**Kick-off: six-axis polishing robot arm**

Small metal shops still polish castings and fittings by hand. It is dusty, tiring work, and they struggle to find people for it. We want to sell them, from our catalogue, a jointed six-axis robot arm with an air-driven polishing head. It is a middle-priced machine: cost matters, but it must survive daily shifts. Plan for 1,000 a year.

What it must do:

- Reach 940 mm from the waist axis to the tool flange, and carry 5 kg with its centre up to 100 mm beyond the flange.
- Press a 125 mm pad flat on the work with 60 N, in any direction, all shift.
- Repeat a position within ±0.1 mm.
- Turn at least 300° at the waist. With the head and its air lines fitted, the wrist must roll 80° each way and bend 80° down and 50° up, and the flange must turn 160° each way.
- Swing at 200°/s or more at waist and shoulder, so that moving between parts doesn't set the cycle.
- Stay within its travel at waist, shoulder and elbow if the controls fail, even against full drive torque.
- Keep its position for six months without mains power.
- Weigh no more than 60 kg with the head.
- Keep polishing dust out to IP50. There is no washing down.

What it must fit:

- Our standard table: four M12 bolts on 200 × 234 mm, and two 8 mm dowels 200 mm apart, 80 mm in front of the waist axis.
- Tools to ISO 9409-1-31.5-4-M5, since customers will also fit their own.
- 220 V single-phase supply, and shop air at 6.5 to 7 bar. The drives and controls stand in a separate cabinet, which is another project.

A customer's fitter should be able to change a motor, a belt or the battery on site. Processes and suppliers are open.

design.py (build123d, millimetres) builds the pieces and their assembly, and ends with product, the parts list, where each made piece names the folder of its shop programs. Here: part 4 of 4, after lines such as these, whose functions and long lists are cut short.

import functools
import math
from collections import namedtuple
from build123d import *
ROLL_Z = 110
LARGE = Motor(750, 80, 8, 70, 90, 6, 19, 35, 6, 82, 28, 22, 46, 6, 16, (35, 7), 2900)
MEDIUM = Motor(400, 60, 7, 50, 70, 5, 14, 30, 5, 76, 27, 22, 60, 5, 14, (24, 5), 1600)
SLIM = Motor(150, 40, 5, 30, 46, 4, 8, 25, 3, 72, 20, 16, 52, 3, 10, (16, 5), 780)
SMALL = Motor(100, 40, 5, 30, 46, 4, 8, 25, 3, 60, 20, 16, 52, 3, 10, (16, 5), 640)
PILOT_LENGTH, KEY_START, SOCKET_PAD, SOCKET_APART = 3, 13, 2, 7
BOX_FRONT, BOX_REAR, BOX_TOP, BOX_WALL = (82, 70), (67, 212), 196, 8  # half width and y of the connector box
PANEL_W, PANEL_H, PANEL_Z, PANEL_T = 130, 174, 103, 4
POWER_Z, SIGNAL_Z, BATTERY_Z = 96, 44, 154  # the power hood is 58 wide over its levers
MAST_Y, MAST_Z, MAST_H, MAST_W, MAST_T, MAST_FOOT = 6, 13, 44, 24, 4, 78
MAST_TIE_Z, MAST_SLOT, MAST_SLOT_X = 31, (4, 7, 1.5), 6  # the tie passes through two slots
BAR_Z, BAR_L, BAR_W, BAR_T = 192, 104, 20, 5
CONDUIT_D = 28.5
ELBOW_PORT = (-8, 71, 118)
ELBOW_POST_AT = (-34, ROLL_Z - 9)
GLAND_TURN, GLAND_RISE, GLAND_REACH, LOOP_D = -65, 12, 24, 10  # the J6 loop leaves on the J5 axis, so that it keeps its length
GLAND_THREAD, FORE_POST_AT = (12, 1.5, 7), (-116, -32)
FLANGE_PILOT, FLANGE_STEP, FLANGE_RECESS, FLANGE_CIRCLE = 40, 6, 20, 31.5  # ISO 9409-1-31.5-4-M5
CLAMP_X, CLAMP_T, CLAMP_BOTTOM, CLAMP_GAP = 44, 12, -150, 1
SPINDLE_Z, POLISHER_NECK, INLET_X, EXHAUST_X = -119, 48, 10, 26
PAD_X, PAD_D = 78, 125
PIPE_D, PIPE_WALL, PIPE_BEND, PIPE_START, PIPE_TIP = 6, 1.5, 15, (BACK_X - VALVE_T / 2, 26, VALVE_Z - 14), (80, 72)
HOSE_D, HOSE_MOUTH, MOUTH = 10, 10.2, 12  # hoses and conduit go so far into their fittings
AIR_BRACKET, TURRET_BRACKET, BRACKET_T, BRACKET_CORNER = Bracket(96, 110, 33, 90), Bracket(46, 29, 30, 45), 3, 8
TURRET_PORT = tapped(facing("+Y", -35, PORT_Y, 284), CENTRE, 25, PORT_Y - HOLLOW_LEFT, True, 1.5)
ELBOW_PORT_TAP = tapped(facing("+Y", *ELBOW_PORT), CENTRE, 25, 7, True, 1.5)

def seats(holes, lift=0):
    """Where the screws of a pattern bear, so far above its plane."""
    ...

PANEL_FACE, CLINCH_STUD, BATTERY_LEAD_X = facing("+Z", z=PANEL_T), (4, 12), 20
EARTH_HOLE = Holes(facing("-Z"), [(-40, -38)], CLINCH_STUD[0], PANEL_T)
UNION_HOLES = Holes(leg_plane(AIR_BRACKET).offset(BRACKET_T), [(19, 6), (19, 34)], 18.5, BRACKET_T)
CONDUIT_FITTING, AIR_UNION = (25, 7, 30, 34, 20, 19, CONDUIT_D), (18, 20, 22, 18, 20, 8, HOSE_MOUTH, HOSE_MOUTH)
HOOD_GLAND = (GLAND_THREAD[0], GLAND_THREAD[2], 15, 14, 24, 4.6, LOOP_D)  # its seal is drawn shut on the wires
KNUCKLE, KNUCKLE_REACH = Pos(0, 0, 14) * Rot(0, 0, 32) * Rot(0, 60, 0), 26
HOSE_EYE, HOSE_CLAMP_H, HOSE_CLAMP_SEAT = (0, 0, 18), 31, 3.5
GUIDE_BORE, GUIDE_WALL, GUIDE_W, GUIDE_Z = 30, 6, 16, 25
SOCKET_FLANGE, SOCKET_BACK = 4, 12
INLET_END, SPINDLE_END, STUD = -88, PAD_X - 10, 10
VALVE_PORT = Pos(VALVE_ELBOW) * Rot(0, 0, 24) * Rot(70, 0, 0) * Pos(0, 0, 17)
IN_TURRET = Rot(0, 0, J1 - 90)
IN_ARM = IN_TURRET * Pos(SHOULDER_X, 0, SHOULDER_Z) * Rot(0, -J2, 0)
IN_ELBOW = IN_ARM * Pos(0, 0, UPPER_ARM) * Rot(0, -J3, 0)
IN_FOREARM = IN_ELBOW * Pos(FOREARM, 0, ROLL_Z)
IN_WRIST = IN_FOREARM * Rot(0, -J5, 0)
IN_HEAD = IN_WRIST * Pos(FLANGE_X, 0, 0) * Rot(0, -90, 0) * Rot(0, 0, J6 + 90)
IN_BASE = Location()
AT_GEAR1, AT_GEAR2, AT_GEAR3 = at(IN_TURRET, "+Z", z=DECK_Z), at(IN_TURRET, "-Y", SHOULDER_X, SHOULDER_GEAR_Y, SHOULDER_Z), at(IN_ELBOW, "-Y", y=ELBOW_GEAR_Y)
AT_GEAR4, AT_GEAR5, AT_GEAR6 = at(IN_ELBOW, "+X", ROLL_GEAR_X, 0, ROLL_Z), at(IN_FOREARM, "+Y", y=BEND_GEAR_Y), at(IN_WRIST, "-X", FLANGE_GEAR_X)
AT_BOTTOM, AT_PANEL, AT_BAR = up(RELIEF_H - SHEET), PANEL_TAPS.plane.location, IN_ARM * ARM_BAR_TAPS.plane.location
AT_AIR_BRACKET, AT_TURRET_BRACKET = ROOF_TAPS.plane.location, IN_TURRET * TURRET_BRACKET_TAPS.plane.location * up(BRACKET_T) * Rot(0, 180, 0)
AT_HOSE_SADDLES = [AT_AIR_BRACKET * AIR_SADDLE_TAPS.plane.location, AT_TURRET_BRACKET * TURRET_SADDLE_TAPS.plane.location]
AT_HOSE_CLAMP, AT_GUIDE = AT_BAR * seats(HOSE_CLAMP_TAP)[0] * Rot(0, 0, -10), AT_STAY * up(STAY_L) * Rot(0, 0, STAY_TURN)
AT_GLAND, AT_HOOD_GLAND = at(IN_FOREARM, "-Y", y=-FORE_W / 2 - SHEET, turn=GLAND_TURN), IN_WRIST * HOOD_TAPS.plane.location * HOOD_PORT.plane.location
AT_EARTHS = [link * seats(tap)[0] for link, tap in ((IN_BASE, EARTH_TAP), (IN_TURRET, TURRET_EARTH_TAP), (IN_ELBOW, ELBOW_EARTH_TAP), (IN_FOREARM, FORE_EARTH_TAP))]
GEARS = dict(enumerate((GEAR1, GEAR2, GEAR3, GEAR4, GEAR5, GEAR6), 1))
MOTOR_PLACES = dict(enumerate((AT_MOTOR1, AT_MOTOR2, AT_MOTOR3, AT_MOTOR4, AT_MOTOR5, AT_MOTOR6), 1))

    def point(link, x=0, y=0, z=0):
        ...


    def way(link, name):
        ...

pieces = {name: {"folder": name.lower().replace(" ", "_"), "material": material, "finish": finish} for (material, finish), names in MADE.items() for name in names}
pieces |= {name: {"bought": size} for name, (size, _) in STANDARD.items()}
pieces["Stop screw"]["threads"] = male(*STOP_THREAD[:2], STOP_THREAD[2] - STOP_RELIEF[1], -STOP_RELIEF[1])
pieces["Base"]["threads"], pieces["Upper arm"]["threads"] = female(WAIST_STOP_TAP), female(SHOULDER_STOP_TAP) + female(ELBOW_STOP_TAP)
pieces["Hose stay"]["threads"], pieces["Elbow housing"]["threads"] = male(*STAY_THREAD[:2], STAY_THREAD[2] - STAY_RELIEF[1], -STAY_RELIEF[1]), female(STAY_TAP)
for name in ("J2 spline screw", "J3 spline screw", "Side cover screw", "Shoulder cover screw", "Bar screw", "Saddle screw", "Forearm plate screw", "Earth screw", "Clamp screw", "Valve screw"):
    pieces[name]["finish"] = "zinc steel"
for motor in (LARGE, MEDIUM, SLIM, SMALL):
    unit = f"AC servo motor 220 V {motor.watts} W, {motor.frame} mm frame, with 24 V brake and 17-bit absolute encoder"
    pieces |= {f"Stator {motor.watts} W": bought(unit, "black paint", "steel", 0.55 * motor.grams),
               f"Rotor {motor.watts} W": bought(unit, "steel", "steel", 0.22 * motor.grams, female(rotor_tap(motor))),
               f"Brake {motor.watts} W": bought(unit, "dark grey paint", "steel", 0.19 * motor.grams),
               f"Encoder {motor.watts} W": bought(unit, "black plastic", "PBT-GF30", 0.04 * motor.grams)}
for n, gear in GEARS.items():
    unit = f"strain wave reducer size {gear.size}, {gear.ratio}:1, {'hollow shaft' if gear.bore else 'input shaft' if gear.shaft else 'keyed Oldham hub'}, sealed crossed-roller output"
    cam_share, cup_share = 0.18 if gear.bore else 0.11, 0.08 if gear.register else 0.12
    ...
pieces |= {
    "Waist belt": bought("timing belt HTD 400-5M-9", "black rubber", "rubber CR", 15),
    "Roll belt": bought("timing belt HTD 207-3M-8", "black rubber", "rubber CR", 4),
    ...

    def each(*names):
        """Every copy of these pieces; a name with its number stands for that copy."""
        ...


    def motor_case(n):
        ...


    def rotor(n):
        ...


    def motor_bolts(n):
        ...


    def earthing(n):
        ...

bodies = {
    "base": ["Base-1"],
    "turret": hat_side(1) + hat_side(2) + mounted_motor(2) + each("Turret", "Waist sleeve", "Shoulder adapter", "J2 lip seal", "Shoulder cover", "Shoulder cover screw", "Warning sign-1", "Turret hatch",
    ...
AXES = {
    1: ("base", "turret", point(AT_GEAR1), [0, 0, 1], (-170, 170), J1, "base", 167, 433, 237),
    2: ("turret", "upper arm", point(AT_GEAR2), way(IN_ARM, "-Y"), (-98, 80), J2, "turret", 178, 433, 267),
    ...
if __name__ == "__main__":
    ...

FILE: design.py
    BELTS = {1: "Waist", 4: "Roll", 5: "Bend"}
    joints, couples, drives = [], [], []
    for n, (on, moves, centre, axis, limits, pose, carrier, rated, peak, speed) in AXES.items():
        ratio = GEARS[n].ratio
        joints += [{"name": f"J{n}", "type": "hinge", "on": on, "moves": moves, "at": centre, "axis": axis, "range": [limit - pose for limit in limits]},
                   {"name": f"J{n} rotor", "type": "hinge", "on": carrier, "moves": f"J{n} rotor", "at": point(MOTOR_PLACES[n]), "axis": axis}]
        couples.append({"follows": f"J{n} input" if n in BELTS else f"J{n} rotor", "drive": f"J{n}", "between": each(f"J{n} wave generator", f"J{n} flexspline" if n in (1, 4) else f"J{n} circular spline"),
                        "ratio": -ratio if n in (1, 4) else -ratio - 1 if carrier == moves else ratio + 1, "unit": True})
        if n in BELTS:
            joints.append({"name": f"J{n} input", "type": "hinge", "on": carrier, "moves": f"J{n} input", "at": centre, "axis": axis})
            couples.append({"follows": f"J{n} rotor", "drive": f"J{n} input", "between": each(f"{BELTS[n]} motor pulley", f"{BELTS[n]} pulley"), "belt": f"{BELTS[n]} belt-1"})
        drives.append({"joint": f"J{n}", "by": [motor_case(n)[0], rotor(n)], "rated": rated, "peak": peak, "speed": speed, "brake": True})
    joints.append({"name": "spindle", "type": "hinge", "on": "head", "moves": "pad", "at": point(IN_HEAD, CLAMP_X, 0, SPINDLE_Z), "axis": way(IN_HEAD, "+X")})  # turns so that the pad's thread tightens
    drives.append({"joint": "spindle", "by": each("Polisher body", "Polisher spindle"), "rated": 1.6, "peak": 3.2, "speed": 15000})

    # ---- Order of assembly

    def put(link, side, travel, *things):
        """One step for each piece, list of copies or group, all from the same side."""
        return [{"put": each(thing) if isinstance(thing, str) else thing, "from": way(link, side), "travel": travel} for thing in things]

    def steer(copies, link, *moves):
        """A step of several straight moves, each a side and a travel, from the copies' place outward."""
        return {"put": copies, "path": [[travel * v for v in way(link, side)] for side, travel in moves]}

    def group(name, first, *steps):
        return [{"group": name, "steps": [{"put": each(first) if isinstance(first, str) else first}, *[step for some in steps for step in some]]}]

    def reducer(n, place):
        parts = each(*[f"J{n} {part}" for part in ("circular spline", "output bearing", "flexspline", "wave generator")])
        return group(f"J{n} reducer", parts, put(place, "+Z", 10, *[f"J{n} O-ring"] * (n != 5)), put(place, "-Z", 10, *[f"J{n} output O-ring"] * bool(GEARS[n].adapter)))

    def belt_motor(n, motor_plate, grub_screw):
        place = MOTOR_PLACES[n]
        return group(f"J{n} motor", motor_plate, put(place, "-Z", 160, motor_case(n) + [rotor(n)], motor_bolts(n)), put(place, "+Z", 40, f"{BELTS[n]} motor pulley"), put(place, "-X", 60, grub_screw))

    def direct_drive(n, gear_place, motor_adapter):
        place = MOTOR_PLACES[n]
        return reducer(n, gear_place) + group(f"J{n} drive", motor_adapter, put(place, "-Z", 160, f"J{n} lip seal", motor_case(n) + [rotor(n)], motor_bolts(n)),
                                              put(place, "+Z", 60, f"@J{n} reducer", f"J{n} cam washer", f"J{n} cam screw"))

    order = [
        {"put": ["Base-1"]}, *put(IN_BASE, "+Z", 30, "J1 lip seal", "Stop screw-1", "Bumper-1"),
        *reducer(1, AT_GEAR1), *group("waist", "Turret", put(IN_BASE, "-Z", 120, "Waist sleeve", "@J1 reducer", "J1 flange screw")), *put(IN_BASE, "+Z", 120, "@waist"),
        *belt_motor(1, "Waist motor plate", "Waist set screw"),
        *put(IN_BASE, "-Z", 220, "J1 spline washer", "J1 spline screw", "Waist pulley", "Waist pulley screw", "Waist belt", "@J1 motor", "Waist plate washer", "Waist plate screw", "Harness mast", "Mast screw"),
        *direct_drive(2, AT_GEAR2, "Shoulder adapter"), *group("arm", "Upper arm", put(IN_ARM, "-Y", 30, ["Stop screw-2", "Stop screw-3"], ["Bumper-2", "Bumper-3"])),
        *put(IN_TURRET, "+Y", 230, "Conduit fitting-1", "Turret bracket", each("Bracket screw")[2:], "@J2 drive", "J2 flange screw", "@arm", "Shoulder ring", "J2 spline screw", "Conduit bar", "Bar screw"),
        *direct_drive(3, AT_GEAR3, "Elbow adapter"), *group("elbow", "Elbow housing", put(IN_ELBOW, "+Y", 180, "@J3 drive", "J3 flange screw"), put(IN_ELBOW, "+X", 20, "J4 lip seal")),
        *put(IN_ARM, "-Y", 60, "@elbow"), *put(IN_ARM, "+Y", 60, "Elbow ring", "J3 spline screw", ["Web plug-1", "Web plug-2"], "Angled fitting", "Hose stay"),
        *reducer(4, AT_GEAR4), *group("forearm", "Forearm", put(IN_FOREARM, "-X", 100, "Roll sleeve", "@J4 reducer", "J4 flange screw")),
        *put(IN_ELBOW, "+X", 100, "@forearm"), *belt_motor(4, "Wrist motor plate-1", "Set screw-1"),
        *put(IN_ELBOW, "-X", 170, "J4 spline screw", "Roll pulley", "Roll pulley screw", "Roll belt", "@J4 motor", "Roll plate washer", "Roll plate screw"),
        steer(["Elbow post-1"], IN_ELBOW, ("-Y", 8), ("-X", 100)), steer(["Tie post-1"], IN_FOREARM, ("+Z", 14), ("-Y", 60)),
        *put(IN_FOREARM, "+X", 120, "Wrist body"), *reducer(5, AT_GEAR5), *put(IN_FOREARM, "+Y", 60, "@J5 reducer", "J5 flange screw"),
        *put(IN_FOREARM, "-Y", 130, "J5 spline screw", each("Idle bearing inner ring", "Idle bearing outer ring"), "Stub axle", "Axle screw"),
        *belt_motor(5, "Wrist motor plate-2", "Set screw-2"), *put(IN_FOREARM, "+Y", 130, "@J5 motor", "Bend plate washer", "Bend plate screw", "Bend belt", "Bend pulley"),
        steer(["Set screw-3"], IN_FOREARM, ("-X", 20), ("+Y", 30)),
        *direct_drive(6, AT_GEAR6, "Wrist adapter"), *put(IN_WRIST, "+X", 140, "@J6 drive", "Wrist cap", "J6 flange screw", "Tool flange", "J6 spline screw"),
        *put(IN_TURRET, "+Z", 10, "Shoulder seal"), steer(["Elbow seal-1"], IN_ELBOW, ("-Z", 4), ("-Y", 130)),
        *put(IN_ARM, "+Y", 50, "Saddle clip", "Saddle screw", "Hose clamp", "Hose guide", "Hose clamp screw"), *put(IN_TURRET, "-Y", 130, "Turret post"),
        # The harnesses go in here, with floor, panel and covers open; their earth rings are screwed down next.
        *[step for n, place in enumerate(AT_EARTHS, 1) for step in put(place, "+Z", 12, *earthing(n))],
        *group("panel", "Connector panel", put(IN_BASE, "+Y", 50, "Earth stud", "Standoff", each("Power socket", "Signal socket", "Battery pack"), "Socket screw", "Signal screw"),
               put(IN_BASE, "-Y", 30, "Encoder board", "Board screw", "Earth washer-1", "Earth nut")),
        *put(IN_BASE, "+Y", 50, "@panel", "Panel screw"), *put(IN_BASE, "-Z", 30, "Bottom cover", "Bottom screw"), *put(IN_FOREARM, "+Z", 20, "Forearm plate", "Forearm plate screw"),
        *group("lid", "Cable lid", put(IN_FOREARM, "-Y", 20, "Cable gland"), put(IN_FOREARM, "+Y", 20, "Gland nut-1")),
        *group("hood", "Wrist hood", [steer(["Gland nut-2"], AT_HOOD_GLAND, ("-Z", 12), ("-Y", 30))], put(AT_HOOD_GLAND, "+Z", 20, "Hood gland")),
        *put(IN_TURRET, "-Y", 130, "Turret hatch", "Hatch screw", "Shoulder cover", "Shoulder cover screw", "Elbow cover", "Elbow cover screw", "Warning sign-1", "Warning sign-2", "@lid", "Lid screw"),
        *put(IN_ELBOW, "-X", 60, "Rear cover", "Rear cover screw"), *put(IN_FOREARM, "+Y", 40, "Side cover", "Side cover screw"), *put(IN_WRIST, "-Z", 60, "@hood", "Hood screw"),
        *group("stem", "Stem", put(IN_HEAD, "+Z", 15, each("Stem dowel")[:2]), put(IN_HEAD, "-Z", 15, each("Stem dowel")[2:])),
        *group("frame", "Head top plate", put(IN_HEAD, "-Z", 20, each("Head back plate", "Clamp plate")), put(IN_HEAD, "+Z", 20, "Frame screw", "@stem", "Tool plate", "Tool dowel"),
               put(IN_HEAD, "-Z", 150, "Stem screw"), put(IN_HEAD, "-X", 50, each("Spray valve", "Release collar"), "Valve screw"), put(IN_HEAD, "+Y", 30, "Blow pipe")),
        *put(IN_HEAD, "-Z", 30, "@frame"), *[steer([f"Tool screw-{n}" for n in pair], IN_HEAD, ("-Z", 16), (side, 30)) for side, pair in (("+X", (1, 4)), ("-X", (2, 3)))],
        *put(IN_HEAD, "-Z", 150, each("Polisher body", "Polisher spindle"), "Clamp cap", "Clamp screw"), *put(IN_HEAD, "+X", 30, each("Backing disc", "Pad cushion", "Wool pad")),
        *group("air inlet", "Air bracket", put(IN_BASE, "-X", 30, ["Air union-1", "Air union-2"]), put(IN_BASE, "+X", 130, ["Union nut-1", "Union nut-2"])),
        *put(IN_BASE, "+Z", 30, "@air inlet", each("Bracket screw")[:2]),
        # The hoses go on here, and the saddles close over them.
        *[step for n, place in enumerate(AT_HOSE_SADDLES, 1) for step in put(place, "+Z", 30, f"Hose saddle-{n}", each("Hose saddle screw")[2 * n - 2:2 * n])],
    ]

    # ---- Wiring. The controller stands in its own cabinet on 220 V 50 Hz, behind a 16 A breaker with earth-leakage trip; each drive limits its current.
    # Stop:     the cabinet's button cuts the drives and the air, and the brakes fall shut.
    # Earth:    from the power socket's leading contact, by one chain, to a stud on the panel, a screw on a bare seat in base, turret, elbow and forearm,
    #           and the J6 motor, which earths the wrist: 0.08 ohm in all. Each ring is crimped on both of its wires. The upper arm holds no electric part
    #           and takes no earth wire: the insulated wires pass it unbroken in the closed polyamide conduit, which is their second insulation.
    # Motors:   U, V, W and earth from six servo drives through the power socket: 4.4 A at J1 and J2, 2.6 A at J3, 1.5 A at J4 and J5, 1.1 A at J6, three times that for seconds.
    # Brakes:   24 V, 0.5 A at most each, from the drives' brake outputs through the power socket.
    # Encoders: 5 V, 0.6 A in all, and one screened RS-485 pair each, through the signal socket and the encoder board's 1.1 A fuse.
    # Back-up:  3.6 V, 0.3 mA, from the battery pack through the board's diode to all six encoders.
    # Air:      7 bar at most, from two valves in the cell to the unions on the base, then outside the arm; 0.2 bar is lost on the way at 280 litres a minute.

    PHASES = {LARGE: ("AWG20", 4.4, "Mini-Fit 2x3"), MEDIUM: ("AWG22", 2.6, "Micro-Fit 2x3"), SLIM: ("AWG24", 1.5, "Micro-Fit 2x3"), SMALL: ("AWG24", 1.1, "Micro-Fit 2x3")}
    LABELS, CONDUIT = "numbered sleeves", "white conduit 21"
    PAIR = {"kind": "3x0.08 screened robot cable, twisted pair and drain in PTFE", "d": 2.3}

    def lead(link, *points):
        return [point(link, *p) for p in points]

    def toward(link, along):
        return [round(v, 6) for v in ((link * Pos(along)).position - link.position).normalized()]

    def hold(word, copy, link, place, along):
        return {word: copy, "at": point(link, *place), "along": toward(link, along)}

    def end(copy, by, link, place, out, **words):
        return {"on": copy, "by": by, "at": point(link, *place), "out": way(link, out), **words}

    def motor_plug(n, by, side):
        motor, place = GEARS[n].motor, MOTOR_PLACES[n]
        return end(motor_case(n)[0], by, place, (motor.frame / 2 + SOCKET_PAD, side * SOCKET_APART, -motor.sockets), "+X", row=way(place, "+Y"), fitted_in_place=n == 6, keyed=LABELS)

    def panel_socket(copy, by, z, **words):
        return end("Connector panel-1", by, IN_BASE, (0, BOX_REAR[1] + PANEL_T - SOCKET_BACK, z), "-Y", drawn=copy, **words)

    def earth_ring(copy, place, out):
        return end(copy, "ring M4", place, (0, 0, 0), out, row=way(place, "+Z"), mm2=4)

    def breakout(link, place, along):
        return {"at": point(link, *place), "along": toward(link, along)}

    # The wrist leads unplug behind the rear cover, so that they and the roll belt can be changed by themselves.
    # Each plug passes the sleeves and the conduit, so the harnesses are finished and tested on the bench; only those of J6 go on after the gland.
    WRIST_PLUGS = {"motor 5 plug": ("Micro-Fit 2x3", 52), "motor 6 plug": ("Micro-Fit 2x3", 39), "encoder 5 plug": ("PicoBlade 6", 27), "encoder 6 plug": ("PicoBlade 6", 16)}
    POST_X, POST_Z = ELBOW_POST_AT

    def wrist_plugs(out, mated=False):
        return {name: end("Elbow post-1", by, IN_ELBOW, (POST_X - (8 if "motor" in name else 6), y, POST_Z), out, row=way(IN_ELBOW, "+Y"), keyed=LABELS, **({"mates": f"Arm.{name}"} if mated else {}))
                for name, (by, y) in WRIST_PLUGS.items()}

    # Across J1 and J4 the fine-stranded wires lie loose in a braid along the axis, and twist 660 and 560 degrees a metre; the thickest, 2.3 across, bears 780.
    # The waist's bundle, 11 across, has the sleeve's 25 bore to itself, and 10 of slack between its ties.
    EARTH_CHAIN = ["power.PE", *[f"{part} earth.1" for part in ("panel", "base", "turret", "elbow")]]
    arm = {
        "name": "Arm", "after": "Turret post-1",
        "ends": {"power": panel_socket("Power socket-1", "heavy-duty 42", POWER_Z, amps=10, mm2=1.5), "panel earth": earth_ring("Earth stud-1", AT_PANEL * seats(EARTH_HOLE)[0], "+Y"),
                 **{f"{part} earth": earth_ring(f"Earth screw-{n + 1}", AT_EARTHS[n], out) for n, (part, out) in enumerate((("base", "-X"), ("turret", "-Y"), ("elbow", "-Y")))},
                 **wrist_plugs("+Z")},
        "holds": {"box": breakout(IN_BASE, (-52, 140, 84), (-0.2, -1, -0.5)), "encoders": breakout(IN_BASE, (52, 164, 130), (0, -0.4, -1)),
                  "mast": hold("tie", "Harness mast-1", IN_BASE, (0, 0, MAST_Z - MAST_T + MAST_TIE_Z), (0, 0, 1)),
                  "turret": hold("tie", "Turret post-1", IN_TURRET, (-6, 0, 289), (-0.2, 0.3, 1)),
                  "turret port": hold("by", "Conduit fitting-1", IN_TURRET * seats(TURRET_PORT)[0], (0, 0, 14), (0, 0, 1)),
                  "saddle": hold("by", "Saddle clip-1", AT_BAR, (0, 0, BAR_T + CONDUIT_D / 2), (0, -1, 0)),
                  "elbow port": hold("by", "Angled fitting-1", IN_ELBOW * seats(ELBOW_PORT_TAP)[0] * KNUCKLE, (0, 0, KNUCKLE_REACH - 6), (0, 0, -1)),
                  "elbow": hold("tie", "Elbow post-1", IN_ELBOW, (POST_X + 9, 36, POST_Z + 3), (-0.2, -1, 0))},
        "runs": [["power", 95, *lead(IN_BASE, (-22, 174, 94)), "box"], ["box", 115, *lead(IN_BASE, (-46, 192, 100)), "panel earth"], ["box", 150, *lead(IN_BASE, (-50, 165, 120), (-52, 156, 165)), "base earth"],
                 {"via": ["box", 222, *lead(IN_BASE, (-54, 80, 46), (-44, 30, 17), (-14, 5, 16)), "mast"], "cover": "braid"},
                 *[[f"board {n}", length, "encoders"] for n, length in zip(GEARS, (125, 110, 95, 80, 68, 54))],
                 {"via": ["encoders", 272, *lead(IN_BASE, (53, 135, 88), (54, 80, 50), (40, 32, 19), (14, 8, 17)), "mast"], "cover": "braid"},
                 ["mast", 86, "motor 1"], ["mast", 92, "encoder 1"],
                 {"via": ["mast", 259, *lead(IN_BASE, (-20, 0, 105), (-3, 0, 165), (0, 0, 245)), "turret"], "cover": "braid"},
                 *[["turret", length, *lead(IN_TURRET, (-2, y, 314), (-13, y, 345)), f"{plug} 2"] for plug, length, y in (("motor", 92, -22), ("encoder", 107, -16))],
                 ["turret", 62, *lead(IN_TURRET, (-2, -8, 314)), "turret earth"],
                 ["turret", 120, *lead(IN_TURRET, (-25, -8, 297), (-40, 15, 292)), "turret port"],
                 {"via": ["turret port", 390, *lead(IN_TURRET, (-28, 120, 262), (4, 142, 254), (36, 150, 306), (83, 152, 384), (135, 148, 470)), "saddle"], "cover": CONDUIT},
                 {"via": ["saddle", 375, *lead(IN_TURRET, (210, 172, 578), (268, 180, 612), (345, 172, 632), (386, 154, 668), (384, 126, 722)), "elbow port"], "cover": CONDUIT},
                 ["elbow port", 76, *lead(IN_ELBOW, ELBOW_PORT), "elbow"],
                 ["elbow", 75, *lead(IN_ELBOW, (-32, 12, 88), (-52, 0, 88)), "elbow earth"],
                 *[["elbow", length, *lead(IN_ELBOW, (x - 12, 4, 90), (x, -19, 65)), f"{plug} 3"] for plug, length, x in (("motor", 100, -7), ("encoder", 108, 0))],
                 *[["elbow", length, *lead(IN_ELBOW, (-22, 10, 130), (-10, -25, z)), f"{plug} 4"] for plug, length, z in (("motor", 125, 156), ("encoder", 138, 154))],
                 *[["elbow", 115, *lead(IN_ELBOW, (-20, 14, 122), (-26, (y + 16) / 2, 142)), name] for name, (_, y) in WRIST_PLUGS.items()]],
        "wires": [["PE", a, b, "1.5 mm2 PTFE green-yellow", 0] for a, b in zip(EARTH_CHAIN, EARTH_CHAIN[1:])] + [["PE", EARTH_CHAIN[-1], "motor 6 plug.4", "0.75 mm2 PTFE green-yellow", 0]], "cables": [],
    }
    wrist = {
        "name": "Wrist", "after": "Turret post-1",
        "ends": {**wrist_plugs("-Z", True), "forearm earth": earth_ring("Earth screw-4", AT_EARTHS[3], "-X")},
        "holds": {"elbow": hold("tie", "Elbow post-1", IN_ELBOW, (POST_X, 0, ROLL_Z), (1, -0.4, 0)),
                  "forearm": hold("tie", "Tie post-1", IN_FOREARM, (FORE_POST_AT[0], FORE_POST_AT[1] + 8, -27), (1, 0, 0.4)),
                  "gland": hold("by", "Cable gland-1", AT_GLAND, (GLAND_REACH - MOUTH / 2, 0, GLAND_RISE), (1, 0, 0)) | {"after": "@lid"},
                  "hood": hold("by", "Hood gland-1", AT_HOOD_GLAND, (0, 0, HOOD_GLAND[4] - MOUTH / 2), (0, 0, -1)) | {"after": "@hood"},
                  "seal": hold("by", "Hood gland-1", AT_HOOD_GLAND, (0, 0, 2 - HOOD_GLAND[1]), (0, 0, -1)) | {"after": "@hood"}},
        "runs": [*[[name, y + 85, *lead(IN_ELBOW, (-54, y, 82), (-72, y / 2, 98), (-54, 8, 110)), "elbow"] for name, (_, y) in WRIST_PLUGS.items()],
                 {"via": ["elbow", 320, *lead(IN_ELBOW, (48, 0, ROLL_Z), (135, 0, ROLL_Z)), *lead(IN_FOREARM, (-200, -6, -12), (-160, -20, -29)), "forearm"], "cover": "braid"},
                 *[["forearm", length, *lead(IN_FOREARM, (-94, -16, z - 10), (-98, 4, z)), f"{plug} 5"] for plug, length, z in (("motor", 75, 7), ("encoder", 75, -5))],
                 ["forearm", 85, *lead(IN_FOREARM, (-98, -34, -10), (-104, -50, 8)), "forearm earth"],
                 ["forearm", 195, *lead(IN_FOREARM, (-94, -44, -14), (-72, -63, -8), (-34, -62, 0), (-10, -52, 0), (0, -68, 0)), "gland"],
                 {"via": ["gland", 290, *lead(IN_WRIST, (50, -84, -60), (105, -70, -86), (134, -26, -78), (105, 0, -54)), "hood"], "cover": "conduit 7"},
                 ["hood", 23, "seal"],
                 # A turn of slack lies in the hood, so that it lifts far enough to reach the plugs.
                 *[["seal", length, *lead(IN_WRIST, (12, y, -54), (0, 2 * y, -49), (8, 2 * y, -42)), f"{plug} 6"] for plug, length, y in (("motor", 70, -6), ("encoder", 80, 6))]],
        "wires": [["PE", "motor 6 plug.4", "forearm earth.1", "0.75 mm2 PTFE green-yellow", 0], ["PE", "forearm earth.1", "motor 6.4", "AWG20 PTFE green-yellow", 0]], "cables": [],
    }
    uplink = {
        "name": "Encoder uplink", "after": "Board screw-1",
        "ends": {"signal": panel_socket("Signal socket-1", "M23 17", SIGNAL_Z), "board": {"board": "Encoder board-1", "ref": "J7"}},
        "runs": [{"via": ["signal", 170, *lead(IN_BASE, (14, 165, 60), (16, 155, 112)), "board"], "cover": "ties"}],
        "wires": [["5V_IN", "signal.1", "board.1", "AWG24 PTFE red", 0.6], ["GND", "signal.2", "board.2", "AWG24 PTFE black", 0.3], ["GND", "signal.16", "board.16", "AWG24 PTFE black", 0.3]],
        "cables": [{"kind": "13x0.14 screened cable, six twisted pairs and drain", "d": 4.8, "from": "signal", "to": "board",
                    "cores": [[f"SD{n}{line}", str(2 * n + k), str(2 * n + k), colour, 0.02] for n in GEARS for k, line, colour in ((1, "A", "blue"), (2, "B", "white"))] + [["SCREEN", "15", "15", "grey", 0]]}],
    }
    for n, gear in GEARS.items():
        size, amps, plug = PHASES[gear.motor]
        arm["ends"][f"board {n}"] = {"board": "Encoder board-1", "ref": f"J{n}", "keyed": LABELS}
        (wrist if n > 4 else arm)["ends"] |= {f"motor {n}": motor_plug(n, plug, -1), f"encoder {n}": motor_plug(n, "JST GH 6", 1)}
        # Each station on the way: the power plug, its pins before this axis, and the encoder plug
        stations = [("power", 6 * n - 6, f"board {n}"), *[(f"motor {n} plug", 0, f"encoder {n} plug")] * (n > 4), (f"motor {n}", 0, f"encoder {n}")]
        lines = [("U", size, "red", amps), ("V", size, "white", amps), ("W", size, "black", amps), ("PE", size, "green-yellow", 0), ("BRAKE+", "AWG26", "brown", 0.5), ("BRAKE-", "AWG26", "blue", 0.5)]
        supply, data = (("+5V", "red"), ("GND", "black"), ("VBAT", "orange")), ((f"SD{n}A", "blue", 0.02), (f"SD{n}B", "white", 0.02), ("SCREEN", "grey", 0))
        for harness, (a, a0, b), (c, c0, d) in zip((arm, wrist), stations, stations[1:]):
            harness["wires"] += [[f"J{n} {net}", f"{a}.{a0 + k}", f"{c}.{c0 + k}", f"{wire} PTFE {colour}", load] for k, (net, wire, colour, load) in enumerate(lines, 1) if (n, net) != (6, "PE")]
            harness["wires"] += [[net, f"{b}.{k}", f"{d}.{k}", f"AWG26 PTFE {colour}", 0.1] for k, (net, colour) in enumerate(supply, 1)]
            harness["cables"].append(PAIR | {"from": b, "to": d, "cores": [[net, str(k), str(k), colour, load] for k, (net, colour, load) in enumerate(data, 4)]})
    battery = {
        "name": "Battery lead", "after": "Board screw-1",
        "ends": {"cell": end("Battery pack-1", "lead", IN_BASE, (BATTERY_LEAD_X, BOX_REAR[1] - 2, BATTERY_Z), "-Y"), "board": {"board": "Encoder board-1", "ref": "J8"}},
        "runs": [{"via": ["cell", 110, *lead(IN_BASE, (30, 206, 130), (36, 198, 113), (36, 178, 122)), "board"], "cover": "twisted"}],
        "wires": [["CELL", "cell.1", "board.1", "AWG26 red", 0.01], ["GND", "cell.2", "board.2", "AWG26 black", 0.01]],
    }

    def through_guide(side):
        return lead(AT_GUIDE, (0, 20, GUIDE_Z + side), (0, -20, GUIDE_Z + side))

    # The two hoses pass J1 outside, in a loop of 1020 between two saddles, and are tied together as far as the upper arm. From there they slide through the
    # elbow's guide to swivels on the head, which take up their twist. So that each can slide and turn by itself, the tie over the forearm is left off
    # They reach over the wrist's whole ranges, but bend to 20 radius at the ends. For work with this head the controller's soft limits are 90 each way on J4,
    # -90 to 60 on J5 and 180 each way on J6, where they keep more than the 30 that they need.
    AIR_LINES = (1, 2)

    tool_air = {
        "name": "Tool air", "after": "Bracket screw-1",
        "ends": {**{f"inlet {n}": end(f"Air union-{n}", "fitting", AT_AIR_BRACKET * seat, (0, 0, AIR_UNION[1] - BRACKET_T - MOUTH), "+Z") for n, seat in zip(AIR_LINES, seats(UNION_HOLES))},
                 "tool 1": end("Spray valve-1", "fitting", IN_HEAD * VALVE_PORT, (0, 0, -MOUTH), "+Z"),
                 "tool 2": end("Polisher body-1", "fitting", IN_HEAD, (INLET_X, INLET_END + MOUTH, SPINDLE_Z), "-Y")},
        "holds": {**{name: hold("by", f"Hose saddle-{n}", place, (0, 0, HOSE_D), (0, 1, 0)) | {"after": f"Hose saddle-{n}"} for n, name, place in zip(AIR_LINES, ("base", "turret"), AT_HOSE_SADDLES)},
                  "clamp": hold("by", "Hose clamp-1", AT_HOSE_CLAMP, HOSE_EYE, (0, -1, 0)), "last tie": breakout(AT_HOSE_CLAMP, (0, -70, HOSE_EYE[2]), (0, -1, 0))},
        "runs": [["inlet 1", 108, "base"], ["inlet 2", 130, "base"],
                 {"via": ["base", 1020, *lead(IN_BASE, (10, 350, 170), (-30, 480, 130), (-70, 560, 200), (-60, 490, 290), (-10, 320, 305), (55, 160, 292)), "turret",
                          420, *lead(IN_TURRET, (-50, 115, 300), (25, 150, 365), (85, 152, 455)), "clamp", 71, "last tie"], "cover": "ties"},
                 ["last tie", 1180, *through_guide(6), *lead(IN_TURRET, (578, 215, 665), (700, 255, 625), (790, 240, 520), (800, 160, 400), (765, 70, 300)), "tool 1"],
                 ["last tie", 1190, *through_guide(-6), *lead(IN_TURRET, (575, 200, 655), (695, 235, 612), (780, 225, 510), (800, 160, 385), (785, 90, 260)), "tool 2"]],
        "cables": [{"kind": "PU hose 10x6.5 red", "d": HOSE_D, "from": f"inlet {n}", "to": f"tool {n}"} for n in AIR_LINES],
    }
    harnesses = [arm, wrist, uplink, battery, tool_air]

    product = {
        "name": "Six-axis polishing robot arm, 5 kg, 940 mm",
        "yearly": 1000,
        "pieces": pieces,
        "bodies": bodies,
        "joins": [["J1 lip seal-1", "Base-1", "press"], ["J2 lip seal-1", "Shoulder adapter-1", "press"], ["J3 lip seal-1", "Elbow adapter-1", "press"],
                  ["J4 lip seal-1", "Elbow housing-1", "press"], ["J6 lip seal-1", "Wrist adapter-1", "press"], ["Idle bearing outer ring-1", "Wrist body-1", "press"],
                  ["Tool dowel-1", "Tool plate-1", "press"], ["Clamp cap-1", "Polisher body-1", "clamp"],
                  ["Blow pipe-1", "Spray valve-1", "crimp"],  # by the olive of the compression outlet
                  *[[copy, "Connector panel-1", "press"] for copy in each("Standoff", "Earth stud")],  # self-clinching: the sheet flows into a groove
                  *[[copy, "Stem-1", "press"] for copy in each("Stem dowel")], *[[f"Bumper-{n}", f"Stop screw-{n}", "press"] for n in (1, 2, 3)],
                  ["Shoulder seal-1", "Turret-1", "glue"], ["Elbow seal-1", "Elbow housing-1", "glue"],
                  ["Warning sign-1", "Shoulder cover-1", "glue"], ["Warning sign-2", "Elbow cover-1", "glue"]],
        "joints": joints,
        "couples": couples,
        "drives": drives,
        "tools": [{"on": "Tool flange-1", "at": point(IN_HEAD), "payload_kg": 5}],
        "order": order,
        "harnesses": harnesses,
        "show": [{"move": {"J2": 8, "J3": -2, "J5": -6, "spindle": 1080}, "seconds": 1},
                 {"move": {"J2": -7, "J3": 16, "J5": -9, "spindle": 2160}, "seconds": 1},
                 {"move": {"J2": 0, "J3": 0, "J5": 0, "spindle": 3240}, "seconds": 1},
                 {"move": {"J1": -45, "J2": 28, "J3": 20, "J4": 35, "J5": 25, "J6": -50, "spindle": 4320}, "seconds": 1.6},
                 {"move": {"J1": 0, "J2": 0, "J3": 0, "J4": 0, "J5": 0, "J6": 0, "spindle": 5400}, "seconds": 1.6}],
        "stands": False,
        "mounted": ["Base-1"],  # by four M12 bolts and two dowels, which belong to the cell
        "carries": [{"on": ["Tool flange-1"], "newtons": 50}],
        "spec": {"grams": 54500, "volts": 220, "watts": 2200, "ip": 50,
                 "loads": [{"on": "Backing disc-1", "newtons": 60, "way": way(IN_HEAD, "-X"), "at": point(IN_HEAD, PAD_X + 4, 0, SPINDLE_Z)}],
                 "mates": [["Tool flange-1", f"PCD {FLANGE_CIRCLE}"]],
                 "flows": [{"of": "air", "bar": 7, "in": point(IN_HEAD, INLET_X, INLET_END + 2, SPINDLE_Z), "out": point(IN_HEAD, EXHAUST_X, 0, SPINDLE_Z - 26)},
                           {"of": "air", "bar": 7, "in": point(IN_HEAD * VALVE_PORT, z=-6), "out": point(IN_HEAD, PIPE_TIP[0] - 2, PIPE_TIP[1], PIPE_START[2])}]},
    }
